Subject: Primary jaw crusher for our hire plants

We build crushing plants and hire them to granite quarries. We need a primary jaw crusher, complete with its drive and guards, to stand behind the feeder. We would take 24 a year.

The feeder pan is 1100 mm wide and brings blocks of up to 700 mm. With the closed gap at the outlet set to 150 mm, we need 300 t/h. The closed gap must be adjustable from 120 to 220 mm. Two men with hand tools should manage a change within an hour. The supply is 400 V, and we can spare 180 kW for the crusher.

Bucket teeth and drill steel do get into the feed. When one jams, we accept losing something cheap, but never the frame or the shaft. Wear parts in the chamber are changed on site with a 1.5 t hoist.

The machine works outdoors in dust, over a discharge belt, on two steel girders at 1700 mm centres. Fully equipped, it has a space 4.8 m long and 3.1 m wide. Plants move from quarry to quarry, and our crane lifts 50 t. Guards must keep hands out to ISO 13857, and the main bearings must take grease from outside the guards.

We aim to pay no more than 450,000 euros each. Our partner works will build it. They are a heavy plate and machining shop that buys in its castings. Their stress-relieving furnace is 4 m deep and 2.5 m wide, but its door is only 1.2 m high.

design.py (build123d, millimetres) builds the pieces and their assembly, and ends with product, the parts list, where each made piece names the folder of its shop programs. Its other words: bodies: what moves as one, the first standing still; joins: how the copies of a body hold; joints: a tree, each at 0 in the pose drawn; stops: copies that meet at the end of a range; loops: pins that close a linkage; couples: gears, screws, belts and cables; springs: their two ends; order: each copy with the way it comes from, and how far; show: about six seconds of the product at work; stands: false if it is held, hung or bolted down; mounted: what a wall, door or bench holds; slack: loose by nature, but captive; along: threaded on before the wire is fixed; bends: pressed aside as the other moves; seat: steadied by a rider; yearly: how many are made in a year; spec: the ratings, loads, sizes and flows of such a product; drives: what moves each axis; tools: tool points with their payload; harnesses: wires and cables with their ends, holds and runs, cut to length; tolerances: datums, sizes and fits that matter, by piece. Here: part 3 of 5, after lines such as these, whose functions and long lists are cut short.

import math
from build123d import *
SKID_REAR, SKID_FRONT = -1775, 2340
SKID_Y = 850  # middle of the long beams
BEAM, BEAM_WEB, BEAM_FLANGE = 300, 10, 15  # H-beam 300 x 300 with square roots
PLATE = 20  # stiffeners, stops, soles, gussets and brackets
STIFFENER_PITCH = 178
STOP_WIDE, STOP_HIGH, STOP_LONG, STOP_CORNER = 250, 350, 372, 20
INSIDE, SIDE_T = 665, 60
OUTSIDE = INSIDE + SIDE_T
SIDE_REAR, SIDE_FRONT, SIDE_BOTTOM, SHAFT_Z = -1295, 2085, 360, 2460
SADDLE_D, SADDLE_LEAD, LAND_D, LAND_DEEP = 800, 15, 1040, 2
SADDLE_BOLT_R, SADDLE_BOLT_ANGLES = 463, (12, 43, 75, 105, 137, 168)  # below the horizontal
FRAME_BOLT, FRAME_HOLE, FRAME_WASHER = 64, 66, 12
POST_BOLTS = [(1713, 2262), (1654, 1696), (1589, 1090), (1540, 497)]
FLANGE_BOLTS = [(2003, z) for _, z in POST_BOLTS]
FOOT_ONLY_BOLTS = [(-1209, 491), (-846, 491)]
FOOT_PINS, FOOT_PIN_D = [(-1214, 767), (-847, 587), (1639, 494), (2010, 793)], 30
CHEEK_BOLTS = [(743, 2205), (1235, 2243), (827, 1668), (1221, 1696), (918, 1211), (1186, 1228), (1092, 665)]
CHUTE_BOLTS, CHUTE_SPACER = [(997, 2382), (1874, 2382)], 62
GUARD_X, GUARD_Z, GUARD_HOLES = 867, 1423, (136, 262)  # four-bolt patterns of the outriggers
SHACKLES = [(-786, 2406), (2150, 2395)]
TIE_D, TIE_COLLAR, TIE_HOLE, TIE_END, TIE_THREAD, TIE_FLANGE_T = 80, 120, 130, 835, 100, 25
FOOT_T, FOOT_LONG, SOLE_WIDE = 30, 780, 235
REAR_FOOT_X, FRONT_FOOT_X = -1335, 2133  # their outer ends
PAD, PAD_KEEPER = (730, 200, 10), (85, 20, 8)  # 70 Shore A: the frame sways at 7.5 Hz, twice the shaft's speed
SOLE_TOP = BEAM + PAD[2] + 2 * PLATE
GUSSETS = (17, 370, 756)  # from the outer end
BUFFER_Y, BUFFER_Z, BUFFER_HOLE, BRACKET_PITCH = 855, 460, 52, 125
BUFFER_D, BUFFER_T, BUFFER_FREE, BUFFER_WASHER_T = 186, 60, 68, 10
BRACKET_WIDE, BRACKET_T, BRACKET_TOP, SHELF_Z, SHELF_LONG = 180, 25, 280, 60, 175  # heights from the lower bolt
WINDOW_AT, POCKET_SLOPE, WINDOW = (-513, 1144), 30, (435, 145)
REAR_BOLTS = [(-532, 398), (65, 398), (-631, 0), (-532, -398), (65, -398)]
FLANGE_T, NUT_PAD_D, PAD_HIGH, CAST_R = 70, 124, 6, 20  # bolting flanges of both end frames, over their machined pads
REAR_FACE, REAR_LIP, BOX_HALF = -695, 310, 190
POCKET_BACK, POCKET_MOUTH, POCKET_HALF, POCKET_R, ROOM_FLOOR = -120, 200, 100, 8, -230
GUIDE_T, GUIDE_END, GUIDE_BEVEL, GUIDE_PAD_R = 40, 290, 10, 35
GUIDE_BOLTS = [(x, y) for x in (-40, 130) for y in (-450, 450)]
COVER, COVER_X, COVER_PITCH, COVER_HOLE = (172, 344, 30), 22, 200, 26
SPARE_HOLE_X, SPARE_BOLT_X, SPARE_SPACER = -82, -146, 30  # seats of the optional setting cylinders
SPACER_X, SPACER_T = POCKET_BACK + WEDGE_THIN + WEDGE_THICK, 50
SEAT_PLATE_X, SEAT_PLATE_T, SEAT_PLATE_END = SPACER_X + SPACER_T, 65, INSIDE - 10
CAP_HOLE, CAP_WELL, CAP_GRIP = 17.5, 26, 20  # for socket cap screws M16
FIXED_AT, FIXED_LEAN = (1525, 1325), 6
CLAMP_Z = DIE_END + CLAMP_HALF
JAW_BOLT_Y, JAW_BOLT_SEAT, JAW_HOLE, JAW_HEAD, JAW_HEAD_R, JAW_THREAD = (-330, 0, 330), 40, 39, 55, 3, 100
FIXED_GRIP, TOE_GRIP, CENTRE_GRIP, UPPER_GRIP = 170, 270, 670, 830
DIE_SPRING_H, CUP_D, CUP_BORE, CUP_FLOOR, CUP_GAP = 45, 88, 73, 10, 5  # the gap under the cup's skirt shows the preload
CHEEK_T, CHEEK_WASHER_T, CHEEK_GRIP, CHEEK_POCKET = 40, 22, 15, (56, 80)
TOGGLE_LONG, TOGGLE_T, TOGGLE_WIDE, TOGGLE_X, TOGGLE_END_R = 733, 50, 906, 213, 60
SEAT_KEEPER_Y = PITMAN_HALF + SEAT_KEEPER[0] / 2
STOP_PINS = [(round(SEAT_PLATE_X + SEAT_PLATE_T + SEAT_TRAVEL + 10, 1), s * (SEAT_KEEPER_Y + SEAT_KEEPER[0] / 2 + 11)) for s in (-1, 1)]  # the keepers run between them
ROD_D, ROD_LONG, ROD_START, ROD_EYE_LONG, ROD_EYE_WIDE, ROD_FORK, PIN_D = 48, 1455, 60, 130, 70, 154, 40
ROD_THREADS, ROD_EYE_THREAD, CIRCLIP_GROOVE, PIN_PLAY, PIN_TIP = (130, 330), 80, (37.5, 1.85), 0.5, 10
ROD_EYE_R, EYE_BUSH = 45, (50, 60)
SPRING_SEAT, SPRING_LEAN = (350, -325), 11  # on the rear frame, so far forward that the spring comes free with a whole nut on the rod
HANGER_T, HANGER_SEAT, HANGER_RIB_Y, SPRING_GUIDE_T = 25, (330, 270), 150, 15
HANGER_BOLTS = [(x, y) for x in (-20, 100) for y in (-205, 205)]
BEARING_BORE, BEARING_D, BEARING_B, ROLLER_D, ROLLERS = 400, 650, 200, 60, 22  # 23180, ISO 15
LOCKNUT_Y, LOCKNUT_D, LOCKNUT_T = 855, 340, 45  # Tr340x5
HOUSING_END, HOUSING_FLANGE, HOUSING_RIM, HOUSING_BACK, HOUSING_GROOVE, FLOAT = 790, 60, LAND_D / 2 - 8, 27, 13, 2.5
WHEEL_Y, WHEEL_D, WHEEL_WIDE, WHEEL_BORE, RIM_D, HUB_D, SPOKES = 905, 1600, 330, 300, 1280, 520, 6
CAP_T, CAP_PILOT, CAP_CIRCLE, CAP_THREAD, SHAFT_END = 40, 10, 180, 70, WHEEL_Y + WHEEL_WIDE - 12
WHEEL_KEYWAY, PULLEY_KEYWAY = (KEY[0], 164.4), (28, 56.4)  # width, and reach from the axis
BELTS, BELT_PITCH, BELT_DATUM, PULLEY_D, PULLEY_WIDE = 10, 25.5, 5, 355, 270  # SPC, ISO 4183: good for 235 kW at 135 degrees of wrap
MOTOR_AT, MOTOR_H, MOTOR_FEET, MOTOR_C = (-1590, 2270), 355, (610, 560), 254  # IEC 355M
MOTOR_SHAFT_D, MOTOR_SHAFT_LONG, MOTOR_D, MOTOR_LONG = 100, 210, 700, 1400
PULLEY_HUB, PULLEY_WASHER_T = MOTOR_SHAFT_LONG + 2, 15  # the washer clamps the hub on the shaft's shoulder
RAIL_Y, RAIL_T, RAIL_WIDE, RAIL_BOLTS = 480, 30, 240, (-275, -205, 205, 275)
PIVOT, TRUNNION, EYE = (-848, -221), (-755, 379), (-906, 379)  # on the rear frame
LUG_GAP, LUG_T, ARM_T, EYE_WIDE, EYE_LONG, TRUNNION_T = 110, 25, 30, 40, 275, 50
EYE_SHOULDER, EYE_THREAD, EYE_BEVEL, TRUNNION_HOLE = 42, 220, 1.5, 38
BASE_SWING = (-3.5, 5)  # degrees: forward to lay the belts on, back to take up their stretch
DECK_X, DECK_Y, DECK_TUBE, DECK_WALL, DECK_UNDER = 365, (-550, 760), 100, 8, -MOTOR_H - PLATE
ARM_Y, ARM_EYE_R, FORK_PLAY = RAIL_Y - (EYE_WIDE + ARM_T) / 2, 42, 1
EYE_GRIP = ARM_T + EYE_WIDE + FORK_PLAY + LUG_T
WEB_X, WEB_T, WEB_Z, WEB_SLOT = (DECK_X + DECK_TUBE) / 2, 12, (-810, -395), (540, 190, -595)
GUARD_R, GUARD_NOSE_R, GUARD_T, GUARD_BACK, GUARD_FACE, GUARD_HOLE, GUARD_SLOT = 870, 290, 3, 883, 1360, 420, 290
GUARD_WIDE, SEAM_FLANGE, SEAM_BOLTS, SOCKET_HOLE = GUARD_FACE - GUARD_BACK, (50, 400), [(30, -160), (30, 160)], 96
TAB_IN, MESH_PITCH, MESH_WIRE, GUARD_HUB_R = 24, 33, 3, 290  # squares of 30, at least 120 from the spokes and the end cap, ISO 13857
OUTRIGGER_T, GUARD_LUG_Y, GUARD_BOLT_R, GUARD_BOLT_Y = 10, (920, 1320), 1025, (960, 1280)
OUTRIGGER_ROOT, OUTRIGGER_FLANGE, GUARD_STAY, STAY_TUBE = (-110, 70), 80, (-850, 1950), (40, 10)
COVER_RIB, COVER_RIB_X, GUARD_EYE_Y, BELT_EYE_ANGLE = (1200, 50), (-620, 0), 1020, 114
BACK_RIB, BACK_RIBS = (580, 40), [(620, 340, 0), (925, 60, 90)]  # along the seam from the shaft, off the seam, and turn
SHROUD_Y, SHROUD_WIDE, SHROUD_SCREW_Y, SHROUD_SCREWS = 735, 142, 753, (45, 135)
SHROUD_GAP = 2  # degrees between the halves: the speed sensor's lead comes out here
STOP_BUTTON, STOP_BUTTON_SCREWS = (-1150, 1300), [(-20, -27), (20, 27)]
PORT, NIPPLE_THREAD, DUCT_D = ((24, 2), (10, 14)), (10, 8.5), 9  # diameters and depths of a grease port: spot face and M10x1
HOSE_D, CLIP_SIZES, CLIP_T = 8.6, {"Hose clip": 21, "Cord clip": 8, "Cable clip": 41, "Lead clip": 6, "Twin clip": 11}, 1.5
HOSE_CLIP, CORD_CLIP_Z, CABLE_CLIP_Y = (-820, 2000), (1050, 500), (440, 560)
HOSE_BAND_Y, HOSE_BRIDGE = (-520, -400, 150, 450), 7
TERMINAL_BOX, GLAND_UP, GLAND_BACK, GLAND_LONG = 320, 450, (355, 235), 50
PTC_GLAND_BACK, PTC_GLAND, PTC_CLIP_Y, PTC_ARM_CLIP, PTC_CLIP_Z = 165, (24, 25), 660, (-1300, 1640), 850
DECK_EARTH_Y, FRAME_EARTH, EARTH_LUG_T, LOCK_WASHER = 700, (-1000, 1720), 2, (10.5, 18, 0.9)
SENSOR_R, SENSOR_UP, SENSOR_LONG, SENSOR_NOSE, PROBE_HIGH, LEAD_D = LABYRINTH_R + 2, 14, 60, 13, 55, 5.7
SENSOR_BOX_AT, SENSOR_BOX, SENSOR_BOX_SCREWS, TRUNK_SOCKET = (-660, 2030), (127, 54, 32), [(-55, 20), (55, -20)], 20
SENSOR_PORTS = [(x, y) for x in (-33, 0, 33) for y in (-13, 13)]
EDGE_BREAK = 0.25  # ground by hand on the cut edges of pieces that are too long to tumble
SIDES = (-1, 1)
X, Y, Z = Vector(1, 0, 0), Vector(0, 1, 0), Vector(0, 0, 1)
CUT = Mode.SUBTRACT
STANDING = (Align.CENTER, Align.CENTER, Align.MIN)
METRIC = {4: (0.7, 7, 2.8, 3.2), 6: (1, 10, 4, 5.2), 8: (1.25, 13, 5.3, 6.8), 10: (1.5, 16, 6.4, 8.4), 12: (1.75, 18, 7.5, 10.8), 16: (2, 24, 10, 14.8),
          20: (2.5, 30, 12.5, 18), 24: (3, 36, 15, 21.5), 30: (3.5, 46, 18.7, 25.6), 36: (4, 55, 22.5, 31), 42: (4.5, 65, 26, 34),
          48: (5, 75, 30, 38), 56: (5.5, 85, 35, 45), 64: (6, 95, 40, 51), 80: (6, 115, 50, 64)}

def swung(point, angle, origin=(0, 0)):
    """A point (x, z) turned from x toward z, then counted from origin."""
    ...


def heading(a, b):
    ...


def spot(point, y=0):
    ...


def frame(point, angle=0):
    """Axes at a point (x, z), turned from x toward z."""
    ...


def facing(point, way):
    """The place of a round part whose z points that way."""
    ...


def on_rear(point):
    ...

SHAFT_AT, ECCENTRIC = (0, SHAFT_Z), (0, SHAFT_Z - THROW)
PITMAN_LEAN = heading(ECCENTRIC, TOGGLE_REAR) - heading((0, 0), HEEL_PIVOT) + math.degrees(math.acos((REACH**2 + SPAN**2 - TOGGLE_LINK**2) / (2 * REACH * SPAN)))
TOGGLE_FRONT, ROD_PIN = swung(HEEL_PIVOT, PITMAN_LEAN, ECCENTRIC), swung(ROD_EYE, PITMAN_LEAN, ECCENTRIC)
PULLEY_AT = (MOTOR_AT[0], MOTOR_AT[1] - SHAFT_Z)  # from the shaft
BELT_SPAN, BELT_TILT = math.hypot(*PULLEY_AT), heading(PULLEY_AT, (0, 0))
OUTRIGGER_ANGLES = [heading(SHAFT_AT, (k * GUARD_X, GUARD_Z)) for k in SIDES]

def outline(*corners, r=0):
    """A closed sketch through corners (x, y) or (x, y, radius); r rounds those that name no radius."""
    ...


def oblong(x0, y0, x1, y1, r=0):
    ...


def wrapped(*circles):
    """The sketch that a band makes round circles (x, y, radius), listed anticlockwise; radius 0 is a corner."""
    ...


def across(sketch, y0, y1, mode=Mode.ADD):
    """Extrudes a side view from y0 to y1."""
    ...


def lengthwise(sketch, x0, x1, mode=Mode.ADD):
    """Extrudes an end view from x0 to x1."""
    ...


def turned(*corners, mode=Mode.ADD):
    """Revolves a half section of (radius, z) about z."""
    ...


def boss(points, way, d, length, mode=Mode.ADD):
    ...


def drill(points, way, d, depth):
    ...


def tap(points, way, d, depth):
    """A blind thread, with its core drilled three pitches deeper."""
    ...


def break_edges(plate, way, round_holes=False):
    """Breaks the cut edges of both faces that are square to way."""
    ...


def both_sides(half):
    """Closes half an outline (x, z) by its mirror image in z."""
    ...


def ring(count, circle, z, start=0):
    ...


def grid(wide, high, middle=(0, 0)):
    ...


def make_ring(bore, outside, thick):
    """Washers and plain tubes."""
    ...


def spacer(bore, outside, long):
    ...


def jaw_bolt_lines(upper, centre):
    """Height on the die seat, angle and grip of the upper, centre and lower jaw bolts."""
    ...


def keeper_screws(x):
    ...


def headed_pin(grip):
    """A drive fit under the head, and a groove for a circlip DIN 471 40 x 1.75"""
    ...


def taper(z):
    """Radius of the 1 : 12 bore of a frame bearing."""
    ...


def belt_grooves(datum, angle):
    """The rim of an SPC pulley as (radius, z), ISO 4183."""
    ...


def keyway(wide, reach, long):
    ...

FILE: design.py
def make_end_cap():
    pilot = WHEEL_BORE / 2 - 0.1
    with BuildPart() as cap:  # its pilot lies in the flywheel's bore, 2 short of the shaft's end
        turned((0, -CAP_PILOT), (pilot - 1, -CAP_PILOT), (pilot, 1 - CAP_PILOT), (pilot, 0), (200, 0), (200, CAP_T - 8), (192, CAP_T), (0, CAP_T))
        drill(ring(3, CAP_CIRCLE, CAP_T, 30), -Z, 39, CAP_T + CAP_PILOT)
    return cap.part


# Motor base and drive


def from_motor(point):
    return (point[0] - MOTOR_AT[0], point[1] - MOTOR_AT[1])


def motor_feet():
    return grid(*MOTOR_FEET, (0, WHEEL_Y - MOTOR_C - MOTOR_FEET[1] / 2))  # IEC 355M


def make_motor_rail():
    with BuildPart() as rail:
        lengthwise(oblong(-RAIL_WIDE / 2, -REAR_LIP, RAIL_WIDE / 2, 450, 12), -RAIL_T, 0)
        drill([(0, 0, EYE[1])], -X, 84, RAIL_T)  # for a box spanner on the eye bolt's lower nut
        break_edges(rail, X, round_holes=True)
        drill([(0, 0, z) for z in RAIL_BOLTS], -X, 26, RAIL_T)
    return rail.part


def rail_lug(centre, r, below, above, hole):
    foot = REAR_FACE - RAIL_T - centre[0]
    with BuildPart() as lug:
        across(wrapped((0, 0, r), (foot, -below, 0), (foot, above, 0)), -LUG_T / 2, LUG_T / 2)
        drill([(0, -LUG_T / 2, 0)], Y, hole, LUG_T)
    return lug.part


def make_pivot_lug():
    return rail_lug(PIVOT, 53, 78, 130, PIN_D)


def make_trunnion_lug():
    return rail_lug(TRUNNION, 38, 55, 55, 25)


def make_trunnion():
    """Its length is the gauge for welding its lugs on."""
    with BuildPart() as block:
        across(oblong(-TRUNNION_T / 2, -34, TRUNNION_T / 2, 34), -LUG_GAP / 2, LUG_GAP / 2)
        drill([(-TRUNNION_T / 2, 0, 0)], X, TRUNNION_HOLE, TRUNNION_T)
        drill([(0, -LUG_GAP / 2, 0)], Y, 24, LUG_GAP)  # M24
    return block.part


def eye_outline():
    return wrapped((0, 0, 40), (85, 0, 0))


def make_tension_eye():
    with BuildPart() as bolt:  # M36; the eye runs out to a turned shoulder
        across(eye_outline(), -EYE_WIDE / 2, EYE_WIDE / 2)
        drill([(0, -EYE_WIDE / 2, 0)], Y, PIN_D, EYE_WIDE)
        chamfer(bolt.faces().filter_by(Plane.XZ).edges(), EYE_BEVEL)
        split(bisect_by=Plane.YZ.offset(EYE_SHOULDER), keep=Keep.BOTTOM)
        boss([(EYE_SHOULDER, 0, 0)], X, 36, EYE_LONG - EYE_SHOULDER)
        chamfer(bolt.edges().sort_by(Axis.X)[-1], 3)
    return bolt.part


def make_pivot_pin():
    return headed_pin(LUG_GAP + 2 * LUG_T)


def make_eye_pin():
    return headed_pin(EYE_GRIP)


def make_base_arm():
    pivot, eye, window_top = from_motor(on_rear(PIVOT)), from_motor(on_rear(EYE)), DECK_UNDER - 175
    with BuildPart() as arm:
        across(wrapped((*pivot, 50), (*eye, ARM_EYE_R), (DECK_X + 10, DECK_UNDER, 0), (15 - DECK_X, DECK_UNDER, 0), (15 - DECK_X, DECK_UNDER - 70, 0)), -ARM_T / 2, ARM_T / 2)
        across(wrapped((WEB_X - 60, pivot[1] + 190, 30), (WEB_X - 60, window_top, 30), (-30, window_top, 30)), -ARM_T, ARM_T, CUT)
        for x in (-DECK_X / 2, DECK_X / 2):
            across(oblong(x - DECK_TUBE / 2 - 1, DECK_UNDER - DECK_TUBE, x + DECK_TUBE / 2 + 1, DECK_UNDER), -ARM_T, ARM_T, CUT)
        break_edges(arm, Y)
        drill([spot(p, -ARM_T / 2) for p in (pivot, eye)], Y, PIN_D, ARM_T)
        tap([spot(from_motor(PTC_ARM_CLIP), ARM_T / 2)], -Y, 6, 14)
    return arm.part


def make_eye_cheek():
    """Makes a fork with the arm, so that the belts' pull loads the eye pin in double shear."""
    eye = from_motor(on_rear(EYE))
    with BuildPart() as cheek:
        across(wrapped((*eye, ARM_EYE_R), (DECK_X + 10, DECK_UNDER, 0), (WEB_X, DECK_UNDER, 0), (WEB_X, DECK_UNDER - DECK_TUBE, 0)), -LUG_T / 2, LUG_T / 2)
        drill([spot(eye, -LUG_T / 2)], Y, PIN_D, LUG_T)
    return cheek.part


def make_base_web():
    """Ties the arms together against sway along the shaft; the motor's bolts are reached through its slot."""
    half, (long, high, z) = ARM_Y - ARM_T / 2, WEB_SLOT
    with BuildPart() as web:
        lengthwise(oblong(-half, WEB_Z[0], half, WEB_Z[1]), 0, WEB_T)
        with BuildSketch(Plane.YZ):
            with Locations((0, z)):
                SlotOverall(long, high)
        extrude(amount=WEB_T, mode=CUT)
        break_edges(web, X)
    return web.part


def make_pivot_boss():
    return make_ring(PIN_D, 80, (LUG_GAP + EYE_WIDE) / 2 - 1)


def make_deck_tube():
    half, wall = DECK_TUBE / 2, DECK_WALL
    with BuildPart() as tube:
        across(oblong(-half, -half, half, half, 2 * wall) - oblong(wall - half, wall - half, half - wall, half - wall, wall), 0, DECK_Y[1] - DECK_Y[0])
        break_edges(tube, Y)
    return tube.part


def make_motor_deck():
    with BuildPart() as deck:
        extrude(oblong(-DECK_X, DECK_Y[0], DECK_X, DECK_Y[1], 25), amount=PLATE, dir=-Z)
        break_edges(deck, Z)
        drill(motor_feet(), -Z, 28, PLATE)
        tap([(-DECK_X, y, -PLATE / 2) for y in (*CABLE_CLIP_Y, PTC_CLIP_Y)], X, 6, 14)
        tap([(DECK_X, DECK_EARTH_Y, -PLATE / 2)], -X, 10, 20)
    return deck.part


def make_motor_pulley():
    r, bore, hub = PULLEY_D / 2 + BELT_DATUM, MOTOR_SHAFT_D / 2, PULLEY_HUB
    with BuildPart() as pulley:  # keyway DIN 6885 28 x 16
        turned((bore, 2), (bore + 2, 0), (r, 0), *belt_grooves(PULLEY_D / 2, 38), (r, PULLEY_WIDE), (140, PULLEY_WIDE), (140, hub), (bore, hub))
        keyway(*PULLEY_KEYWAY, hub)
    return pulley.part


def make_pulley_washer():
    return make_ring(26, 140, PULLEY_WASHER_T)


# Guards, with their origin on the shaft. Each is split through its shafts into a tray and a hood that lifts off


def belt_guard_outline(inset=0):
    return wrapped((0, 0, GUARD_R - inset), (*PULLEY_AT, GUARD_NOSE_R - inset))


def belt_runs():
    """Outward angles of the upper and the lower straight of the belt guard."""
    spread = math.degrees(math.acos((GUARD_R - GUARD_NOSE_R) / BELT_SPAN))
    return [heading((0, 0), PULLEY_AT) + k * spread for k in SIDES]


def guard_tabs(belt):
    """Place and outward angle of each cover screw."""
    on_ring = [(swung((GUARD_R - TAB_IN, 0), a), a) for a in (range(-90, 91, 60) if belt else range(30, 360, 60))]
    return on_ring + [(swung((GUARD_NOSE_R - TAB_IN, k * along), a, PULLEY_AT), a) for k, a in zip(SIDES, belt_runs()) for along in (40, 860) if belt]


def make_belt_guard_band():
    """x runs along the seam; hood and tray have the same band."""
    with BuildPart() as band:
        across(Rot(0, 0, -BELT_TILT) * (belt_guard_outline() - belt_guard_outline(GUARD_T)), -GUARD_WIDE / 2, GUARD_WIDE / 2)
        split(bisect_by=Plane.XY)
    return band.part


def guard_back(shape, tilt, k):
    """The back of a hood (k = 1) or of a tray; a socket reaches the saddle bolts through the flywheel and the tray's holes."""
    with BuildPart() as back:
        across(shape, -GUARD_T, 0)
        drill([(0, 0, 0)], -Y, GUARD_HOLE, GUARD_T)
        drill([spot(swung((SADDLE_BOLT_R, 0), -a)) for a in SADDLE_BOLT_ANGLES], -Y, SOCKET_HOLE, GUARD_T)
        split(bisect_by=Plane((0, 0, 0), z_dir=spot(swung((0, k), tilt))))
        break_edges(back, Y)
    return back.part


def motor_slot():
    """Lets the motor swing; its shield covers the slot."""
    x, z = on_rear(PIVOT)
    return wrapped(*[(*swung((MOTOR_AT[0] - x, MOTOR_AT[1] - z), angle, (x, z - SHAFT_Z)), GUARD_SLOT / 2) for angle in BASE_SWING])


def make_belt_hood_back():
    return guard_back(belt_guard_outline() - motor_slot(), BELT_TILT, 1)


def make_belt_guard_back():
    with BuildPart() as back:
        add(guard_back(belt_guard_outline() - motor_slot(), BELT_TILT, -1))
        drill([(GUARD_STAY[0], 0, GUARD_STAY[1] - SHAFT_Z)], -Y, 17.5, GUARD_T)
    return back.part


def make_belt_guard_cover():
    with BuildPart() as cover:
        across(belt_guard_outline(), 0, GUARD_T)
        drill([spot(p) for p, _ in guard_tabs(True)], Y, 11, GUARD_T)
        with BuildSketch(Plane.XZ):  # slots to cool and watch the belts
            with Locations((-1130, -135)), GridLocations(30, 190, 12, 3):
                SlotOverall(160, 12, rotation=90)
        extrude(amount=-GUARD_T, mode=CUT)
        break_edges(cover, Y)
    return cover.part


def make_wheel_guard_band():
    """Hood and tray have the same band."""
    with BuildPart() as band:
        revolve(oblong(GUARD_R - GUARD_T, -GUARD_WIDE / 2, GUARD_R, GUARD_WIDE / 2), Axis((0, 0, 0), -Y), 180)
    return band.part


def make_wheel_hood_back():
    return guard_back(Face(Wire.make_circle(GUARD_R)), 0, 1)


def make_wheel_guard_back():
    return guard_back(Face(Wire.make_circle(GUARD_R)), 0, -1)


def make_seam_flange():
    with BuildPart() as flange:
        Box(*SEAM_FLANGE, OUTRIGGER_T, align=(Align.MIN, Align.CENTER, Align.MIN))
        break_edges(flange, Z)
        drill(SEAM_BOLTS, Z, 13.5, OUTRIGGER_T)
    return flange.part


def make_wheel_guard_rim():
    with BuildPart() as rim:
        turned((GUARD_R - 70, 0), (GUARD_R, 0), (GUARD_R, GUARD_T), (GUARD_R - 70, GUARD_T))
        chamfer(rim.edges().filter_by(GeomType.CIRCLE), EDGE_BREAK)
        drill([p for p, _ in guard_tabs(False)], Z, 11, GUARD_T)
    return rim.part


def make_wheel_guard_hub():
    with BuildPart() as hub:  # covers the bolts of the end cap
        Cylinder(GUARD_HUB_R, GUARD_T, align=STANDING)
        break_edges(hub, Z)
    return hub.part


def make_guard_mesh():
    r, hub = GUARD_R - 45, GUARD_HUB_R - 40
    count = int(r // MESH_PITCH)
    cells = [(i * MESH_PITCH, k * MESH_PITCH) for i in range(-count, count + 1) for k in range(-count, count + 1)]
    opening = Wire.make_rect(MESH_PITCH - MESH_WIRE, MESH_PITCH - MESH_WIRE)
    with BuildPart() as mesh:
        openings = [Pos(p) * opening for p in cells if hub + 0.7 * MESH_PITCH < math.hypot(*p) < r - 0.7 * MESH_PITCH]
        extrude(Face(Wire.make_circle(r), [Wire.make_circle(hub), *openings]), amount=MESH_WIRE)
    return mesh.part


def make_guard_tab():
    with BuildPart() as tab:
        with BuildSketch():
            with Locations((TAB_IN, 0)):
                SlotCenterToCenter(2 * TAB_IN, 40)
            with Locations((TAB_IN - GUARD_R, 0)):
                Circle(GUARD_R - GUARD_T, mode=Mode.INTERSECT)
            Circle(5, mode=CUT)  # M10
        extrude(amount=-OUTRIGGER_T)
    return tab.part


def guard_lug(inner, outer):
    """x runs out from the shaft; the band meets its two faces at inner and outer."""
    with BuildPart() as lug:
        across(outline((inner, OUTRIGGER_T / 2), (GUARD_BOLT_R + 30, OUTRIGGER_T / 2), (GUARD_BOLT_R + 30, 1.5 * OUTRIGGER_T), (outer, 1.5 * OUTRIGGER_T)), *GUARD_LUG_Y)
        break_edges(lug, Z)
        drill([(GUARD_BOLT_R, y, 0) for y in GUARD_BOLT_Y], Z, 22, 2 * OUTRIGGER_T)
    return lug.part


def make_guard_lug():
    return guard_lug(GUARD_R, GUARD_R)


def make_short_guard_lug():
    """Stands on the straight run under the belts."""
    slant = math.radians(OUTRIGGER_ANGLES[0] - belt_runs()[1])
    return guard_lug(*[(GUARD_R + z * OUTRIGGER_T * math.sin(slant)) / math.cos(slant) for z in (0.5, 1.5)])


def outrigger_edge():
    """Its sloping edge from the foot to the tip, as (reach from the shaft, y)."""
    return (math.dist((GUARD_X, GUARD_Z), SHAFT_AT) + OUTRIGGER_ROOT[1], OUTSIDE + OUTRIGGER_T), (GUARD_BOLT_R + 40, GUARD_LUG_Y[1])


def outrigger_lean():
    return heading(*outrigger_edge()) - 90


def make_outrigger():
    (foot, tip), (y0, y1) = outrigger_edge(), GUARD_LUG_Y
    with BuildPart() as arm:
        extrude(outline((foot[0] - OUTRIGGER_ROOT[1] + OUTRIGGER_ROOT[0], foot[1]), foot, tip, (GUARD_BOLT_R - 30, y1, 15), (GUARD_BOLT_R - 30, y0, 15)), amount=OUTRIGGER_T / 2, both=True)
        break_edges(arm, Z)
        drill([(GUARD_BOLT_R, y, -OUTRIGGER_T) for y in GUARD_BOLT_Y], Z, 22, 2 * OUTRIGGER_T)
    return arm.part


def make_outrigger_flange():
    """Makes a tee of the outrigger, so that the guard can't sway about the shaft; y runs up the sloping edge."""
    long, mitre = math.dist(*outrigger_edge()), OUTRIGGER_T * math.tan(math.radians(outrigger_lean()))
    with BuildPart() as flange:
        extrude(outline((0, 0), (OUTRIGGER_T, -mitre), (OUTRIGGER_T, long), (0, long)), amount=OUTRIGGER_FLANGE / 2, both=True)
        break_edges(flange, Z)
    return flange.part


def make_guard_stay():
    d, wall = STAY_TUBE
    return make_ring(d - 2 * wall, d, GUARD_BACK - GUARD_T - OUTSIDE)


def make_guard_eye():
    with BuildPart() as eye:
        lengthwise(wrapped((-70, 0, 0), (70, 0, 0), (0, 35, 32)), -OUTRIGGER_T / 2, OUTRIGGER_T / 2)
        drill([(-OUTRIGGER_T / 2, 0, 35)], X, 32, OUTRIGGER_T)
    return eye.part


def make_cover_rib():
    """Stiffens the belt guard's cover, which is slung by the holes."""
    half, high = COVER_RIB[0] / 2, COVER_RIB[1]
    with BuildPart() as rib:
        lengthwise(outline(*both_sides([(0, half), (high, half, 25)])), -OUTRIGGER_T / 2, OUTRIGGER_T / 2)
        break_edges(rib, X)
        drill([(-OUTRIGGER_T / 2, high / 2, half - 30)], X, 20, OUTRIGGER_T)
    return rib.part


def make_back_rib():
    half, high = BACK_RIB[0] / 2, BACK_RIB[1]
    with BuildPart() as rib:
        lengthwise(outline(*both_sides([(0, half), (-15, half), (-high, half - 60)])), -OUTRIGGER_T / 2, OUTRIGGER_T / 2)
        break_edges(rib, X)
    return rib.part


def make_shaft_shroud():
    """Two of these, screwed to a housing's flange, cover labyrinth, locknut and speed sensor as far as the guard."""
    with BuildPart() as shroud:
        revolve(Rot(0, 0, SHROUD_GAP / 2) * (Plane.XZ * oblong(HOUSING_RIM, 0, HOUSING_RIM + GUARD_T, SHROUD_WIDE)), Axis.Z, 180 - SHROUD_GAP)
        for a in SHROUD_SCREWS:
            drill([(0, 0, SHROUD_SCREW_Y - SHROUD_Y)], (*swung((1, 0), a), 0), 11, LAND_D)
    return shroud.part


def make_outrigger_plate():
    with BuildPart() as plate:
        with BuildSketch():
            RectangleRounded(GUARD_HOLES[0] + 60, GUARD_HOLES[1] + 60, 20)
            with GridLocations(*GUARD_HOLES, 2, 2):
                Circle(11, mode=CUT)
        extrude(amount=OUTRIGGER_T)
        break_edges(plate, Z)
    return plate.part


# Bought parts


def hexagon(across_flats, high):
    """With its corners turned off at both ends."""
    r, corner = across_flats / 2, across_flats * 0.58
    with BuildPart(mode=Mode.PRIVATE) as prism:
        with BuildSketch():
            RegularPolygon(r, 6, major_radius=False)
        extrude(amount=high)
        turned((0, 0), (0.95 * r, 0), (corner, 0.12 * r), (corner, high - 0.12 * r), (0.95 * r, high), (0, high), mode=Mode.INTERSECT)
    return prism.part


def shank(d, length):
    turned((0, 0), (0, -length), (0.44 * d, -length), (d / 2, 0.06 * d - length), (d / 2, 0))

def make_bolt(d, length):
    with BuildPart() as bolt:
        add(hexagon(*METRIC[d][1:3]))
        shank(d, length)
    return bolt.part


def make_nut(d, high=None):
    with BuildPart() as nut:
        add(hexagon(METRIC[d][1], high or METRIC[d][3]))
        Hole(d / 2)
    return nut.part


def make_self_locking_nut(d):
    _, flats, _, high = METRIC[d]
    with BuildPart() as nut:
        add(hexagon(flats, high))
        with Locations((0, 0, high)):
            Cone(0.47 * flats, 0.6 * d, 0.3 * d, align=STANDING)
        Hole(d / 2)
    return nut.part


def make_cap_screw(d, length):
    head, key = {4: (7, 3), 6: (10, 5), 10: (16, 8), 16: (24, 14), 20: (30, 17), 24: (36, 19)}[d]
    with BuildPart() as screw:
        Cylinder(head / 2, d, align=STANDING)
        shank(d, length)
        with BuildSketch(Plane.XY.offset(d)):
            RegularPolygon(key / 2, 6, major_radius=False)
        extrude(amount=-0.55 * d, mode=CUT)
    return screw.part


def make_spring_pin(d, length):
    wall = d / 5
    with BuildPart() as pin:
        Cylinder(d / 2, length, align=STANDING)
        chamfer(pin.edges().filter_by(GeomType.CIRCLE), wall / 2)
        Hole(d / 2 - wall)
        extrude(oblong(-0.3 * wall, 0, 0.3 * wall, d), amount=length, dir=Z, mode=CUT)
    return pin.part


def make_eye_bush():
    with BuildPart() as bush:
        add(spacer(PIN_D, EYE_BUSH[0] + 0.04, EYE_BUSH[1]))
        drill([(0, 0, EYE_BUSH[1] / 2)], Y, 6, EYE_BUSH[0])
    return bush.part


def make_circlip():
    with BuildPart() as clip:
        with BuildSketch():
            with Locations((0, 0.9)):
                Circle(22.3)
            with Locations((0, -21)):
                RectangleRounded(15.6, 7, 1)
            Circle(CIRCLIP_GROOVE[0] / 2, mode=CUT)
            Rectangle(5.6, 30, align=(Align.CENTER, Align.MAX), mode=CUT)
            with Locations((-5.3, -21.5), (5.3, -21.5)):
                Circle(1.25, mode=CUT)
        extrude(amount=1.75)
    return clip.part


def make_die_spring():
    """Ten disc springs 71 x 36 x 4 in series, as tightened."""
    step, bore, r = DIE_SPRING_H / 10, 18.1, 35.5
    with BuildPart() as stack:
        turned((bore, 0), (r, 0), (r, DIE_SPRING_H), (bore, DIE_SPRING_H))
        for k in range(1, 10):
            mouth, hinge = (r, bore + 3) if k % 2 else (bore, r - 3)
            turned((hinge, k * step), (mouth, k * step - (step - 4)), (mouth, k * step + (step - 4)), mode=CUT)
    return stack.part


def make_shackle_bow():
    leg, drop, r = 59.5, 120, 85.5
    angle = heading((-drop, 0), (0, leg)) + math.degrees(math.acos(r / math.hypot(drop, leg)))
    a, b = (swung((r, 0), k * angle, (-drop, 0)) for k in (1, -1))
    with BuildPart() as bow:
        with BuildLine(Plane.YZ) as path:
            Line((0, leg), a)
            ThreePointArc(a, (-drop - r, 0), b)
            Line(b, (0, -leg))
        with BuildSketch(Plane(path.wire() @ 0, z_dir=path.wire() % 0)):
            Circle(22)
        sweep(path=path.wire())
        for s in SIDES:
            turned((0, s * 37), (47, s * 37, 10), (47, s * 84, 10), (0, s * 84))
        drill([(0, 0, 0)], Z, 51, 100)
        drill([(0, 0, 84)], Z, 70, 20)
        drill([(0, 0, 0)], -Z, 50, 100)
    return bow.part


def make_shackle_pin():
    with BuildPart() as pin:
        turned((0, -87), (22, -87), (25, -84), (25, 84), (34, 84), (34, 98, 6), (0, 98))
        lengthwise(wrapped((-26, 96, 0), (26, 96, 0), (0, 128, 24)), -11, 11)
        drill([(-11, 0, 128)], X, 18, 22)
    return pin.part


def make_lifting_eye():
    with BuildPart() as eye:
        with Locations(facing((0, 0, 95), Y)):
            Torus(71, 21)
        turned((0, 0), (55, 0), (55, 12), (35, 38), (0, 38))
        shank(56, 78)
    return eye.part


def make_shaft_locknut():
    with BuildPart() as nut:
        turned((LOCKNUT_D / 2, 0), (200, 0), (200, LOCKNUT_T - 6), (188, LOCKNUT_T), (LOCKNUT_D / 2, LOCKNUT_T))
        with PolarLocations(200, 4, 45):
            Box(24, 24, LOCKNUT_T, align=STANDING, mode=CUT)
        extrude(oblong(-2, 0, 2, 200), amount=LOCKNUT_T, dir=Z, mode=CUT)  # a screw across the slit clamps the thread
        drill([(15, 186, 20)], X, 20, 100)
        boss([(15, 186, 20)], X, 18, 12)
        boss([(15, 186, 20)], -X, 12, 35)
    return nut.part


def race_radius():
    return math.hypot((BEARING_BORE + BEARING_D) / 4 + ROLLER_D / 2, 0.44 * BEARING_B)


def make_outer_ring():
    with BuildPart() as outer:
        Cylinder(BEARING_D / 2, BEARING_B, align=STANDING)
        chamfer(outer.edges().filter_by(GeomType.CIRCLE), 6)
        with Locations((0, 0, BEARING_B / 2)):
            Sphere(race_radius() + 0.1, mode=CUT)
            Torus(BEARING_D / 2, 8, mode=CUT)  # grease groove
        drill([(0, -BEARING_D / 2, BEARING_B / 2)], Y, 9, BEARING_D)
    return outer.part


def make_inner_ring(tapered=False):
    mean, bore = (BEARING_BORE + BEARING_D) / 4, BEARING_BORE / 2
    track, far = mean - 0.4 * ROLLER_D, taper(BEARING_B) if tapered else bore
    with BuildPart() as inner:
        turned((taper(6) if tapered else bore, 6), (bore + 6, 0), (track, 0), (track, 0.44 * BEARING_B), (mean + 9, 0.44 * BEARING_B), (mean + 9, 0.56 * BEARING_B),
               (track, 0.56 * BEARING_B), (track, BEARING_B), (far, BEARING_B))
        with Locations((0, 0, 0.27 * BEARING_B), (0, 0, 0.73 * BEARING_B)), PolarLocations(mean, ROLLERS):
            Cylinder(ROLLER_D / 2, 0.42 * BEARING_B)
    return inner.part


def make_thrust_bearing():
    with BuildPart() as bearing:
        turned((26, 0), (39, 0), (39, 8), (36, 8), (36, 14), (39, 14), (39, 22), (25, 22), (25, 14), (28, 14), (28, 8), (26, 8))
    return bearing.part


def make_belt():
    wheel, pulley = WHEEL_D / 2 - BELT_DATUM, PULLEY_D / 2
    datum_line = wrapped((0, 0, wheel), (-PULLEY_AT[0], PULLEY_AT[1], pulley)).wire()
    with BuildPart() as belt:
        sweep(Plane.XZ * outline((-wheel - 4, -10.8), (-wheel - 4, 10.8), (14 - wheel, 4.7), (14 - wheel, -4.7)), path=datum_line)
    return belt.part


def make_motor_housing():
    front, back, box = -0.14 * MOTOR_D, 0.4 * MOTOR_D - MOTOR_LONG, TERMINAL_BOX
    feet, hanging = -MOTOR_C - MOTOR_FEET[1] / 2, (Align.CENTER, Align.CENTER, Align.MAX)
    with BuildPart() as housing:
        with Locations((0, 0, front)):
            Cylinder(0.44 * MOTOR_D, front - back, align=hanging)
            Cylinder(0.48 * MOTOR_D, 0.12 * MOTOR_D, align=hanging)  # front shield
            Cylinder(0.46 * MOTOR_D, 0.09 * MOTOR_D, align=STANDING)
            Cylinder(0.18 * MOTOR_D, -front - 5, align=STANDING)
            with PolarLocations(0.45 * MOTOR_D, 36):  # cooling fins
                Box(0.1 * MOTOR_D, 11, front - back, align=hanging)
        for s in SIDES:
            extrude(Pos(0, -MOTOR_H, feet) * outline((s * 195, 0), (s * 360, 0), (s * 360, 45), (s * 250, 45), (s * 250, 185), (s * 195, 185)), amount=335, both=True)
        drill([(x, -MOTOR_H, y - WHEEL_Y) for x, y in motor_feet()], Y, 28, 45)
        with Locations((0, 424, front - 0.62 * box)):  # terminal box and its lid
            Box(box, 282, box)
            with Locations((0, 131, 0)):
                Box(box + 8, 20, box + 8)
        boss([(box / 2, GLAND_UP, -z) for z in GLAND_BACK], X, 72, GLAND_LONG)  # cable glands M63
        boss([(box / 2, GLAND_UP, -PTC_GLAND_BACK)], X, *PTC_GLAND)  # gland M20 for the thermistors
        boss([(0, 0, -MOTOR_LONG / 2)], Y, 65, 0.53 * MOTOR_D)  # eye bolt M30
        with Locations(facing((0, 0.53 * MOTOR_D + 40, -MOTOR_LONG / 2), X)):
            Torus(42, 12)
        Cylinder(MOTOR_SHAFT_D / 2 + 0.1, 3 * MOTOR_LONG, mode=CUT)
        with Locations((0, 0, (front + back) / 2)):
            Cylinder(0.22 * MOTOR_D + 0.5, (front - back) / 2 + 6, mode=CUT)
    return housing.part


def make_motor_cowl():
    with BuildPart() as cowl:
        turned((0, -MOTOR_LONG), (MOTOR_D / 2, -MOTOR_LONG, 30), (MOTOR_D / 2, 0.4 * MOTOR_D - MOTOR_LONG), (0.47 * MOTOR_D, 0.4 * MOTOR_D - MOTOR_LONG),
               (0.47 * MOTOR_D, 3 - MOTOR_LONG, 25), (0, 3 - MOTOR_LONG))
        with BuildSketch(Plane.XY.offset(-MOTOR_LONG)):  # air grille
            for r in range(225, 60, -38):
                Circle(r + 5)
                Circle(r - 5, mode=CUT)
            with PolarLocations(0, 3):
                Rectangle(MOTOR_D, 25, mode=CUT)
        extrude(amount=4, mode=CUT)
    return cowl.part


def make_motor_shaft():
    with BuildPart() as shaft:
        boss([(0, 0, MOTOR_SHAFT_LONG)], -Z, MOTOR_SHAFT_D, MOTOR_SHAFT_LONG + MOTOR_LONG - 0.1 * MOTOR_D)
        boss([(0, 0, 0)], -Z, 120, 4)  # shoulder
        with Locations((0, 48, MOTOR_SHAFT_LONG / 2)):
            Box(PULLEY_KEYWAY[0], 16, 180)  # key
        drill([(0, 0, MOTOR_SHAFT_LONG)], -Z, 24, 50)
        with Locations((0, 0, 0.13 * MOTOR_D - MOTOR_LONG / 2)):
            Cylinder(0.22 * MOTOR_D, MOTOR_LONG / 2 - 0.27 * MOTOR_D)  # rotor
        with Locations((0, 0, 0.2 * MOTOR_D - MOTOR_LONG)):  # fan
            Cylinder(0.1 * MOTOR_D, 0.16 * MOTOR_D)
            with PolarLocations(0.22 * MOTOR_D, 7):
                Box(0.28 * MOTOR_D, 3, 0.16 * MOTOR_D)
    return shaft.part


def make_grease_nipple():
    with BuildPart() as nipple:
        add(hexagon(11, 3))
        turned((1.25, -5.5), (5, -5.5), (5, 0), (3, 0), (3, 3), (2.45, 4.4), (2.45, 5.8), (3.25, 6.8), (3.25, 7.9), (1.6, 10.5), (0, 10.5), (0, 0), (1.25, 0))
    return nipple.part


def make_hose_adapter():
    with BuildPart() as adapter:
        add(hexagon(14, 10))
        turned((0, -7), (5, -7), (5, 0), (6, 0), (6, 14), (8, 14), (8, 30), (0, 30))
        drill([(0, 0, -7)], Z, 4, 37)
    return adapter.part


def make_port_plug():
    with BuildPart() as plug:
        add(hexagon(14, 6))
        shank(10, 8)
    return plug.part


def clip_eye(d):
    return (-d / 2 - 12, d / 2 + CLIP_T)


def make_clip(d):
    x, z = clip_eye(d)
    with BuildPart() as clip:
        across(oblong(x, 0, 8, 2 * CLIP_T), -7.5, 7.5)
        boss([(x, -7.5, z)], Y, d + 2 * CLIP_T, 15)
        drill([(x, -7.5, z)], Y, d, 15)
        drill([(0, 0, 0)], Z, 6.6, 2 * CLIP_T)
    return clip.part


def make_hose_band():
    r = TIE_D / 2
    with BuildPart() as band:
        boss([(0, -8, 0)], Y, TIE_D + 1.6, 16)
        lengthwise(oblong(-8, r, 8, r + HOSE_BRIDGE) - oblong(-5, r + 1, 5, r + HOSE_BRIDGE - 2), -4, 4)
        boss([(-12, 0, -r - 5)], X, 9, 24)  # worm screw
        drill([(0, -8, 0)], Y, TIE_D, 16)
    return band.part


def make_probe(port_r):
    """Its sprung tip bears on a bearing's outer ring."""
    tip = BEARING_D / 2 - port_r
    with BuildPart() as probe:
        add(hexagon(17, 8))
        turned((0, tip), (3, tip), (3, -10), (5, -10), (5, 0), (8, 0), (8, PROBE_HIGH - 12), (6, PROBE_HIGH - 12), (6, PROBE_HIGH), (0, PROBE_HIGH))
    return probe.part


def make_speed_sensor():
    """Its face lies on z = 0."""
    with BuildPart() as sensor:
        turned((0, 0), (5.3, 0), (5.3, 5), (6, 5), (6, 42), (5.3, 42), (5.3, SENSOR_LONG - 10), (6, SENSOR_LONG - 10), (6, SENSOR_LONG), (0, SENSOR_LONG))
    return sensor.part


def make_sensor_nut():
    with BuildPart() as nut:
        add(hexagon(17, 4))
        Hole(6)
    return nut.part


def make_sensor_box():
    (long, wide, high), (spare, *ports) = SENSOR_BOX, SENSOR_PORTS
    with BuildPart() as box:
        extrude(oblong(-long / 2, -wide / 2, long / 2, wide / 2, 5), amount=high, dir=Z)
        with Locations(*[(x, y, high - 10) for x, y in ports]):  # sockets M12
            add(make_ring(8, 12, 10), mode=CUT)
        boss([(*spare, high)], Z, 15, 6)  # cap
        boss([(-long / 2, 0, high / 2)], -X, 23, TRUNK_SOCKET)
        drill(SENSOR_BOX_SCREWS, Z, 4.5, high)
    return box.part


def stop_box_shell(z0, z1, room):
    with BuildPart(mode=Mode.PRIVATE) as shell:
        extrude(Pos(0, 0, z0) * oblong(-34, -34, 34, 34, 5), amount=z1 - z0, dir=Z)
        extrude(Pos(0, 0, room) * oblong(-31.5, -31.5, 31.5, 31.5, 4), amount=z1 - z0 - 2.5, dir=Z, mode=CUT)
    return shell.part


def make_stop_box():
    with BuildPart() as box:
        add(stop_box_shell(0, 27, 2.5))
        drill(STOP_BUTTON_SCREWS, Z, 4.5, 2.5)
        boss([(0, -34, 13.5)], -Y, 24, 26)  # cable gland M20
        drill([(0, -30, 13.5)], -Y, 8, 30)
    return box.part


def make_stop_lid():
    with BuildPart() as lid:
        add(stop_box_shell(27, 53, 27))
        boss([(0, 0, 44)], Z, 29.5, 20)
        drill([(0, 0, 64)], -Z, 18.3, 11)
    return lid.part


def make_stop_button():
    with BuildPart() as button:
        turned((0, 58), (9, 58), (9, 73), (20, 73, 1.5), (20, 92, 9), (0, 92))
    return button.part


# Where each copy stands, how it is joined, and the step at which it goes in

PLACES, JOINS = {}, []
WASHERS = {16: (17, 30, 3), 20: (21, 37, 3), 24: (25, 44, 4), 36: (37, 66, 5), 42: (45, 78, 8), 64: (66, 115, FRAME_WASHER)}
WEDGE_LOCKS = {24: (25.3, 39, 3.4), 36: (37.4, 55, 6.6)}
REAR = frame(WINDOW_AT, -POCKET_SLOPE)
PITMAN = frame(ECCENTRIC, PITMAN_LEAN)
ROD = frame(ROD_PIN, heading(ROD_PIN, on_rear(SPRING_SEAT))) * facing((0, 0, 0), X)


def at(piece, places):
    """Notes further copies of a piece, and gives their names."""
    known = PLACES.setdefault(piece, [])
    known += places
    return [f"{piece}-{k + 1}" for k in range(len(known) - len(places), len(known))]


def named(*pieces):
    return [f"{piece}-{k + 1}" for piece in pieces for k in range(len(PLACES[piece]))]


def copies(piece, shape):
    return [place * shape for place in PLACES[piece]]


def pointing(place, way=Z):
    return [round(v, 6) + 0.0 for v in (place * Pos(way)).position - place.position]


def outward(points, s, y):
    return [facing(spot(p, s * y), s * Y) for p in points]


def raised(places, high):
    return [place * Pos(0, 0, high) for place in places]


def opposite(places, grip):
    """The places at the other end of a grip, facing the other way."""
    return [place * Pos(0, 0, -grip) * Rot(180, 0, 0) for place in places]


def put(names, way, travel):
    return [{"put": list(names), "from": list(way), "travel": travel}]


def led(names, *moves, **more):
    """A step with several straight moves, from the place outward."""
    return [{"put": names, "path": [list(move) for move in moves], **more}]


def axially(names, travel):
    """Steps that bring round parts in along their own axes."""
    ways = {}
    for name in names:
        piece, _, number = name.rpartition("-")
        ways.setdefault(tuple(pointing(PLACES[piece][int(number) - 1])), []).append(name)
    return [step for way, some in ways.items() for step in put(some, way, travel)]


def unit(name, first, steps, way, travel):
    """Builds a group aside on its first copies, and brings it in."""
    return [{"group": name, "steps": [{"put": first}, *steps]}, *put([f"@{name}"], way, travel)]


def join(kind, some, others):
    JOINS.extend([a, b, kind] for a in some for b in others)


def washers(d, places):
    return axially(at(f"Washer M{d}", places), 2 * d + 20)


def nuts(d, places, kind="Nut"):
    return axially(at(f"{kind} M{d}", places), 2 * d + 20)


def bolts(d, length, places, washer=False):
    under = washers(d, places) if washer else []
    return under + axially(at(f"Bolt M{d}x{length}", raised(places, WASHERS[d][2]) if washer else places), length + 5)


def locked_bolts(d, length, places):
    """In the end of a shaft that turns."""
    return axially(at(f"Wedge-lock washer M{d}", places), 200) + bolts(d, length, raised(places, WEDGE_LOCKS[d][2]))


def cap_screws(d, length, places):
    return axially(at(f"Cap screw M{d}x{length}", places), length + 45)


FEET = {"Rear": (REAR_FOOT_X, 1), "Front": (FRONT_FOOT_X, -1)}


def gusset_places(foot):
    end, way = FEET[foot]
    return [end + way * x for x in GUSSETS]


def pad_place(foot, s):
    end, way = FEET[foot]
    return Pos(end + way * FOOT_LONG / 2, s * (OUTSIDE + SOLE_WIDE / 2), BEAM)


def skid():
    beams = at("Long beam", [Pos((SKID_REAR + SKID_FRONT) / 2, s * SKID_Y, 0) * Rot(0, 0, 90 + 90 * s) for s in SIDES])
    cross = at("Cross beam", [Pos(x, 0, 0) * Rot(0, 0, 90) for x in (SKID_REAR + BEAM / 2, SKID_FRONT - BEAM / 2)])
    join("weld", cross, beams)
    near, far = [beam_fittings(s, beam) for s, beam in zip(SIDES, beams)]
    pads = at("Pad", [pad_place(foot, s) for s in SIDES for foot in FEET])
    return [{"put": beams[:1]}, *near, *put(cross, Y, 200), *unit("far beam", beams[1:], far, Y, 200), *put(pads, Z, 50)]


def beam_fittings(s, beam):
    steps = []
    for foot, middle in zip(FEET, (-949, 1754)):
        for k in SIDES:
            places = [Pos(middle + i * STIFFENER_PITCH, s * SKID_Y + k * BEAM_WEB / 2, BEAM_FLANGE) * Rot(0, 0, 90 - 90 * k) for i in range(-2, 3)]
            plates = at("Lashing lug", [places.pop(2)]) if k == s else []
            plates += at("Stiffener", places)
            join("weld", plates, [beam])
            steps += put(plates, k * Y, 200)
        stop = Pos(min(gusset_places(foot)) - PLATE / 2 - BUFFER_T, s * BUFFER_Y, BEAM)
        face, cap = at("Stop face", [stop]), at("Stop cap", raised([stop], STOP_HIGH))
        cheeks = at("Stop cheek", [stop * Pos(0, k * (STOP_WIDE - PLATE) / 2, 0) for k in SIDES])
        tail = at("Stop tail", [stop * Pos(35 - STOP_LONG, 0, 0)])
        join("weld", cheeks, face + cap + tail + [beam])
        join("weld", face + tail, [beam])
        keepers = at("Pad keeper", [pad_place(foot, s) * Pos(corner) * Rot(0, 0, turn) for corner, turn in zip(grid(*PAD[:2]), (180, 90, 270, 0))])
        join("weld", keepers, [beam])
        steps += put(face + tail + keepers, Z, 50) + put(cheeks, Z, 400) + put(cap, Z, 50)
    return steps


def foot_unit(foot, s):
    packing, sole = at("Sole packing", raised([pad_place(foot, s)], PAD[2])), at("Sole", raised([pad_place(foot, s)], PAD[2] + PLATE))
    plate = at(f"{foot} foot plate", [Pos(FEET[foot][0], s * (OUTSIDE + FOOT_T / 2), SOLE_TOP)])
    places = [Pos(x, s * (OUTSIDE + FOOT_T), SOLE_TOP) * Rot(0, 0, 90 - 90 * s) for x in gusset_places(foot)]
    gussets = at("Tall gusset", places[:2]) + at("Short gusset", places[2:])
    join("weld", gussets, plate + sole)
    join("weld", plate + packing, sole)
    return unit(f"foot {sole[0][-1]}", sole, put(packing, -Z, 50) + put(plate, Z, 50) + put(gussets, s * Y, 250), s * Y, 100)


def jacking_bracket(foot, s):
    seat = Pos(max(gusset_places(foot)) + PLATE / 2, s * BUFFER_Y, BUFFER_Z)
    back, shelf = at("Bracket back", [seat]), at("Bracket shelf", [seat * Pos(BRACKET_T, 0, SHELF_Z)])
    ribs = at("Bracket rib", [seat * Pos(BRACKET_T, k * (BRACKET_WIDE / 2 - PLATE), SHELF_Z + PLATE) for k in SIDES])
    join("weld", ribs, back + shelf)
    join("weld", shelf, back)
    steps = unit(f"jacking bracket {back[0][-1]}", back, put(shelf, X, 50) + put(ribs, X, 200), s * Y, 300)
    heads = [seat * facing((-PLATE, 0, z), -X) for z in (0, BRACKET_PITCH)]
    return steps + axially(at("Bracket washer", heads), 30) + bolts(24, 55, raised(heads, BUFFER_WASHER_T))


def buffers():
    heads = [facing((min(gusset_places(foot)) - PLATE / 2, s * BUFFER_Y, BUFFER_Z), -X) for foot in FEET for s in SIDES]
    tails, stack = opposite(heads, PLATE), 2 * BUFFER_T + PLATE
    return [*put(at("Buffer", heads), Z, 700), *axially(at("Buffer", raised(heads, BUFFER_T + PLATE)), 150),
            *axially(at("Buffer washer", raised(heads, stack) + tails), 20), *bolts(42, 260, raised(heads, stack + BUFFER_WASHER_T)),
            *washers(42, raised(tails, BUFFER_WASHER_T)), *nuts(42, raised(tails, BUFFER_WASHER_T + WASHERS[42][2]), "Self-locking nut")]


def jaw(seat, die, upper, centre):
    """Two dies between three rows of wedges; upper and centre are (bolt, grip)."""
    out, fixing = pointing(seat, X), []
    for bolt, (z, angle, grip) in zip((upper[0], centre[0], "Toe bolt"), jaw_bolt_lines(upper[1], centre[1])):
        heads = [seat * facing((JAW_BOLT_SEAT, y, z), spot(swung((-1, 0), angle))) for y in JAW_BOLT_Y]
        tails, steps = opposite(heads, grip), axially(at(bolt, heads), grip + 130)
        for piece, high in [("Washer M36", WASHERS[36][2])] if bolt == "Toe bolt" else [("Die spring", DIE_SPRING_H), ("Spring cup", CUP_FLOOR)]:
            steps += axially(at(piece, tails), 125)
            tails = raised(tails, high)
        fixing.append(steps + nuts(36, tails) + axially(at("Locknut M36", raised(tails, METRIC[36][3])), 40))
    top = raised([seat], CLAMP_Z)
    wedges = [put(at("Lower wedge", raised([seat], -CLAMP_Z)), out, 200),
              put(at("Upper wedge", top), out, 200) + put(at("Tightening wedge", [top[0] * Pos(0, y, 0) for y in JAW_BOLT_Y]), out, 200)]
    steps = put(at("Centre wedge", [seat]), out, 100) + fixing[1]
    for k, wedging in zip(SIDES, wedges):  # each die slides along the seat until it hooks under the centre wedge
        steps += led(at(die, [seat * Rot(90 - 90 * k, 0, 0)]), pointing(seat, 55 * k * Z), pointing(seat, 300 * X)) + wedging + fixing[1 - k]
    return steps


def rear_frame_unit():
    down, steps = pointing(REAR, -Z), []
    for k, name in zip(SIDES, ("lower", "upper")):
        side = REAR * Rot(90 - 90 * k, 0, 0)
        guide = at("Guide plate", raised([side], POCKET_HALF - GUIDE_T / 2))
        pins = at("Stop pin", [side * facing((x, y, POCKET_HALF), -Z) for x, y in STOP_PINS])
        join("press", pins, guide)
        steps += unit(f"{name} guide", guide, axially(pins, 70), pointing(REAR, X), 400)
        steps += bolts(24, 130, [side * Pos(x, y, BOX_HALF) for x, y in GUIDE_BOLTS], washer=True)
    base, seat = at("Hanger base", raised([REAR], -BOX_HALF)), at("Hanger seat", [REAR * frame(SPRING_SEAT, SPRING_LEAN)])
    ribs = at("Hanger rib", [REAR * Pos(spot(SPRING_SEAT, s * HANGER_RIB_Y)) for s in SIDES])
    join("weld", ribs, base + seat)
    steps += unit("spring hanger", base, put(seat, down, 50) + put(ribs, pointing(REAR, -X), 300), down, 100)
    steps += bolts(24, 65, [REAR * facing((x, y, -BOX_HALF - HANGER_T), -Z) for x, y in HANGER_BOLTS], washer=True)
    steps += axially(at("Grease nipple", [REAR * facing((ROOM_FLOOR + PORT[0][1], 0, 0), -X)]), 500)
    return unit("rear frame", at("Rear frame", [REAR]), steps, -Y, 100)


def post_nuts(s):
    """They are laid in their pockets from the chamber, before the dies; the bolts are screwed into them from outside."""
    seats = [frame(bolt, -FIXED_LEAN) * facing(s * (INSIDE - FLANGE_T) * Y, -s * Y) for bolt in POST_BOLTS]
    out = pointing(frame(FIXED_AT, -FIXED_LEAN), -X)
    return put(at("Washer M64", seats), out, 300) + put(at("Nut M64", raised(seats, FRAME_WASHER)), out, 300)


def frame_unit():
    far, near = at("Far side plate", [Pos(0, INSIDE, 0)]), at("Near side plate", [Pos(0, -INSIDE, 0)])
    dies = jaw(frame(FIXED_AT, -FIXED_LEAN) * Rot(0, 0, 180), "Fixed die", *[("Fixed jaw bolt", FIXED_GRIP)] * 2)
    steps = put(at("Front frame", [Pos()]), -Y, 100) + rear_frame_unit() + put(near, -Y, 100)
    rear = [on_rear(p) for p in REAR_BOLTS]
    for s in SIDES:
        for foot, points in zip(FEET, (FOOT_PINS[:2], FOOT_PINS[2:])):
            steps += foot_unit(foot, s)
            pins = at("Foot pin", outward(points, s, INSIDE))
            join("press", pins, (near if s < 0 else far) + named(f"{foot} foot plate")[-1:])
            steps += axially(pins, 100)
        steps += post_nuts(s)
        for points, foot, flange, length in ((POST_BOLTS[:2], 0, None, 220), (POST_BOLTS[2:], FOOT_T, None, 250), (FOOT_ONLY_BOLTS, FOOT_T, 0, 180),
                                             (FLANGE_BOLTS[:2], 0, FLANGE_T, 220), (FLANGE_BOLTS[2:], FOOT_T, FLANGE_T, 250),
                                             (rear[:3], 0, FLANGE_T, 220), (rear[3:], FOOT_T, FLANGE_T, 250)):
            heads = outward(points, s, OUTSIDE + foot)
            steps += bolts(FRAME_BOLT, length, heads, washer=True)
            if flange is not None:
                tails, way_in = opposite(heads, foot + SIDE_T + flange), (-100 * s * Y, 300 * X if points[0][0] > 0 else pointing(REAR, -1100 * X))
                steps += led(at("Washer M64", tails), *way_in) + led(at("Nut M64", raised(tails, FRAME_WASHER)), *way_in)
        for foot in FEET:
            steps += jacking_bracket(foot, s)
    return unit("crusher frame", far, steps + dies, Z, 800)


def side_fittings():
    steps = []
    for s, side in zip(SIDES, ("Near", "Far")):
        for level in ("lower", "upper"):
            steps += put(at(f"{side} {level} cheek", [Pos(0, s * INSIDE, 0)]), Z, 2200)
        tails = outward(CHEEK_BOLTS, s, OUTSIDE)
        steps += led(at("Cheek bolt", opposite(tails, SIDE_T + CHEEK_GRIP)), -170 * s * Y, 1900 * Z)
        steps += axially(at("Cheek washer", tails), 70) + nuts(30, raised(tails, CHEEK_WASHER_T), "Self-locking nut")
        chute, spare = outward(CHUTE_BOLTS, s, OUTSIDE), outward([on_rear((SPARE_BOLT_X, k * COVER_PITCH / 2)) for k in SIDES], s, OUTSIDE)
        steps += axially(at("Chute spacer", chute), 30) + bolts(48, 120, raised(chute, CHUTE_SPACER))
        steps += axially(at("Spare spacer", spare), 30) + bolts(24, 65, raised(spare, SPARE_SPACER))
        for (x, z), lean, head in zip(SHACKLES, (-14.2, 0), (-Y, Y)):
            place = [Pos(0, s * (INSIDE + SIDE_T / 2), 0) * frame((x, z - 2), lean) * facing((0, 0, 0), head)]
            steps += put(at("Shackle bow", place), pointing(place[0], -Y) if x > 0 else -X, 300) + axially(at("Shackle pin", place), 180)
    return steps


def seat_stack():
    """Seat plate and spacer go in through the middle of the near window, and are pushed down the pocket."""
    keepers, way_in = [REAR * facing((SEAT_PLATE_X + SEAT_PLATE_T, k * SEAT_KEEPER_Y, 0), X) for k in SIDES], (pointing(REAR, -100 * X), -1450 * Y)
    steps = led(at("Seat plate", [REAR * Pos(SEAT_PLATE_X, 0, 0)]), *way_in) + led(at("Seat spacer", [REAR * Pos(SPACER_X, 0, 0)]), *way_in)
    screws = at("Cap screw M16x110", [REAR * facing(p, X) for p in keeper_screws(SEAT_PLATE_X + SEAT_PLATE_T + CAP_GRIP)])
    return steps + toggle_seat(REAR * Pos(TOGGLE_X, 0, 0)) + axially(at("Seat keeper", keepers), 300) + axially(screws, 300)
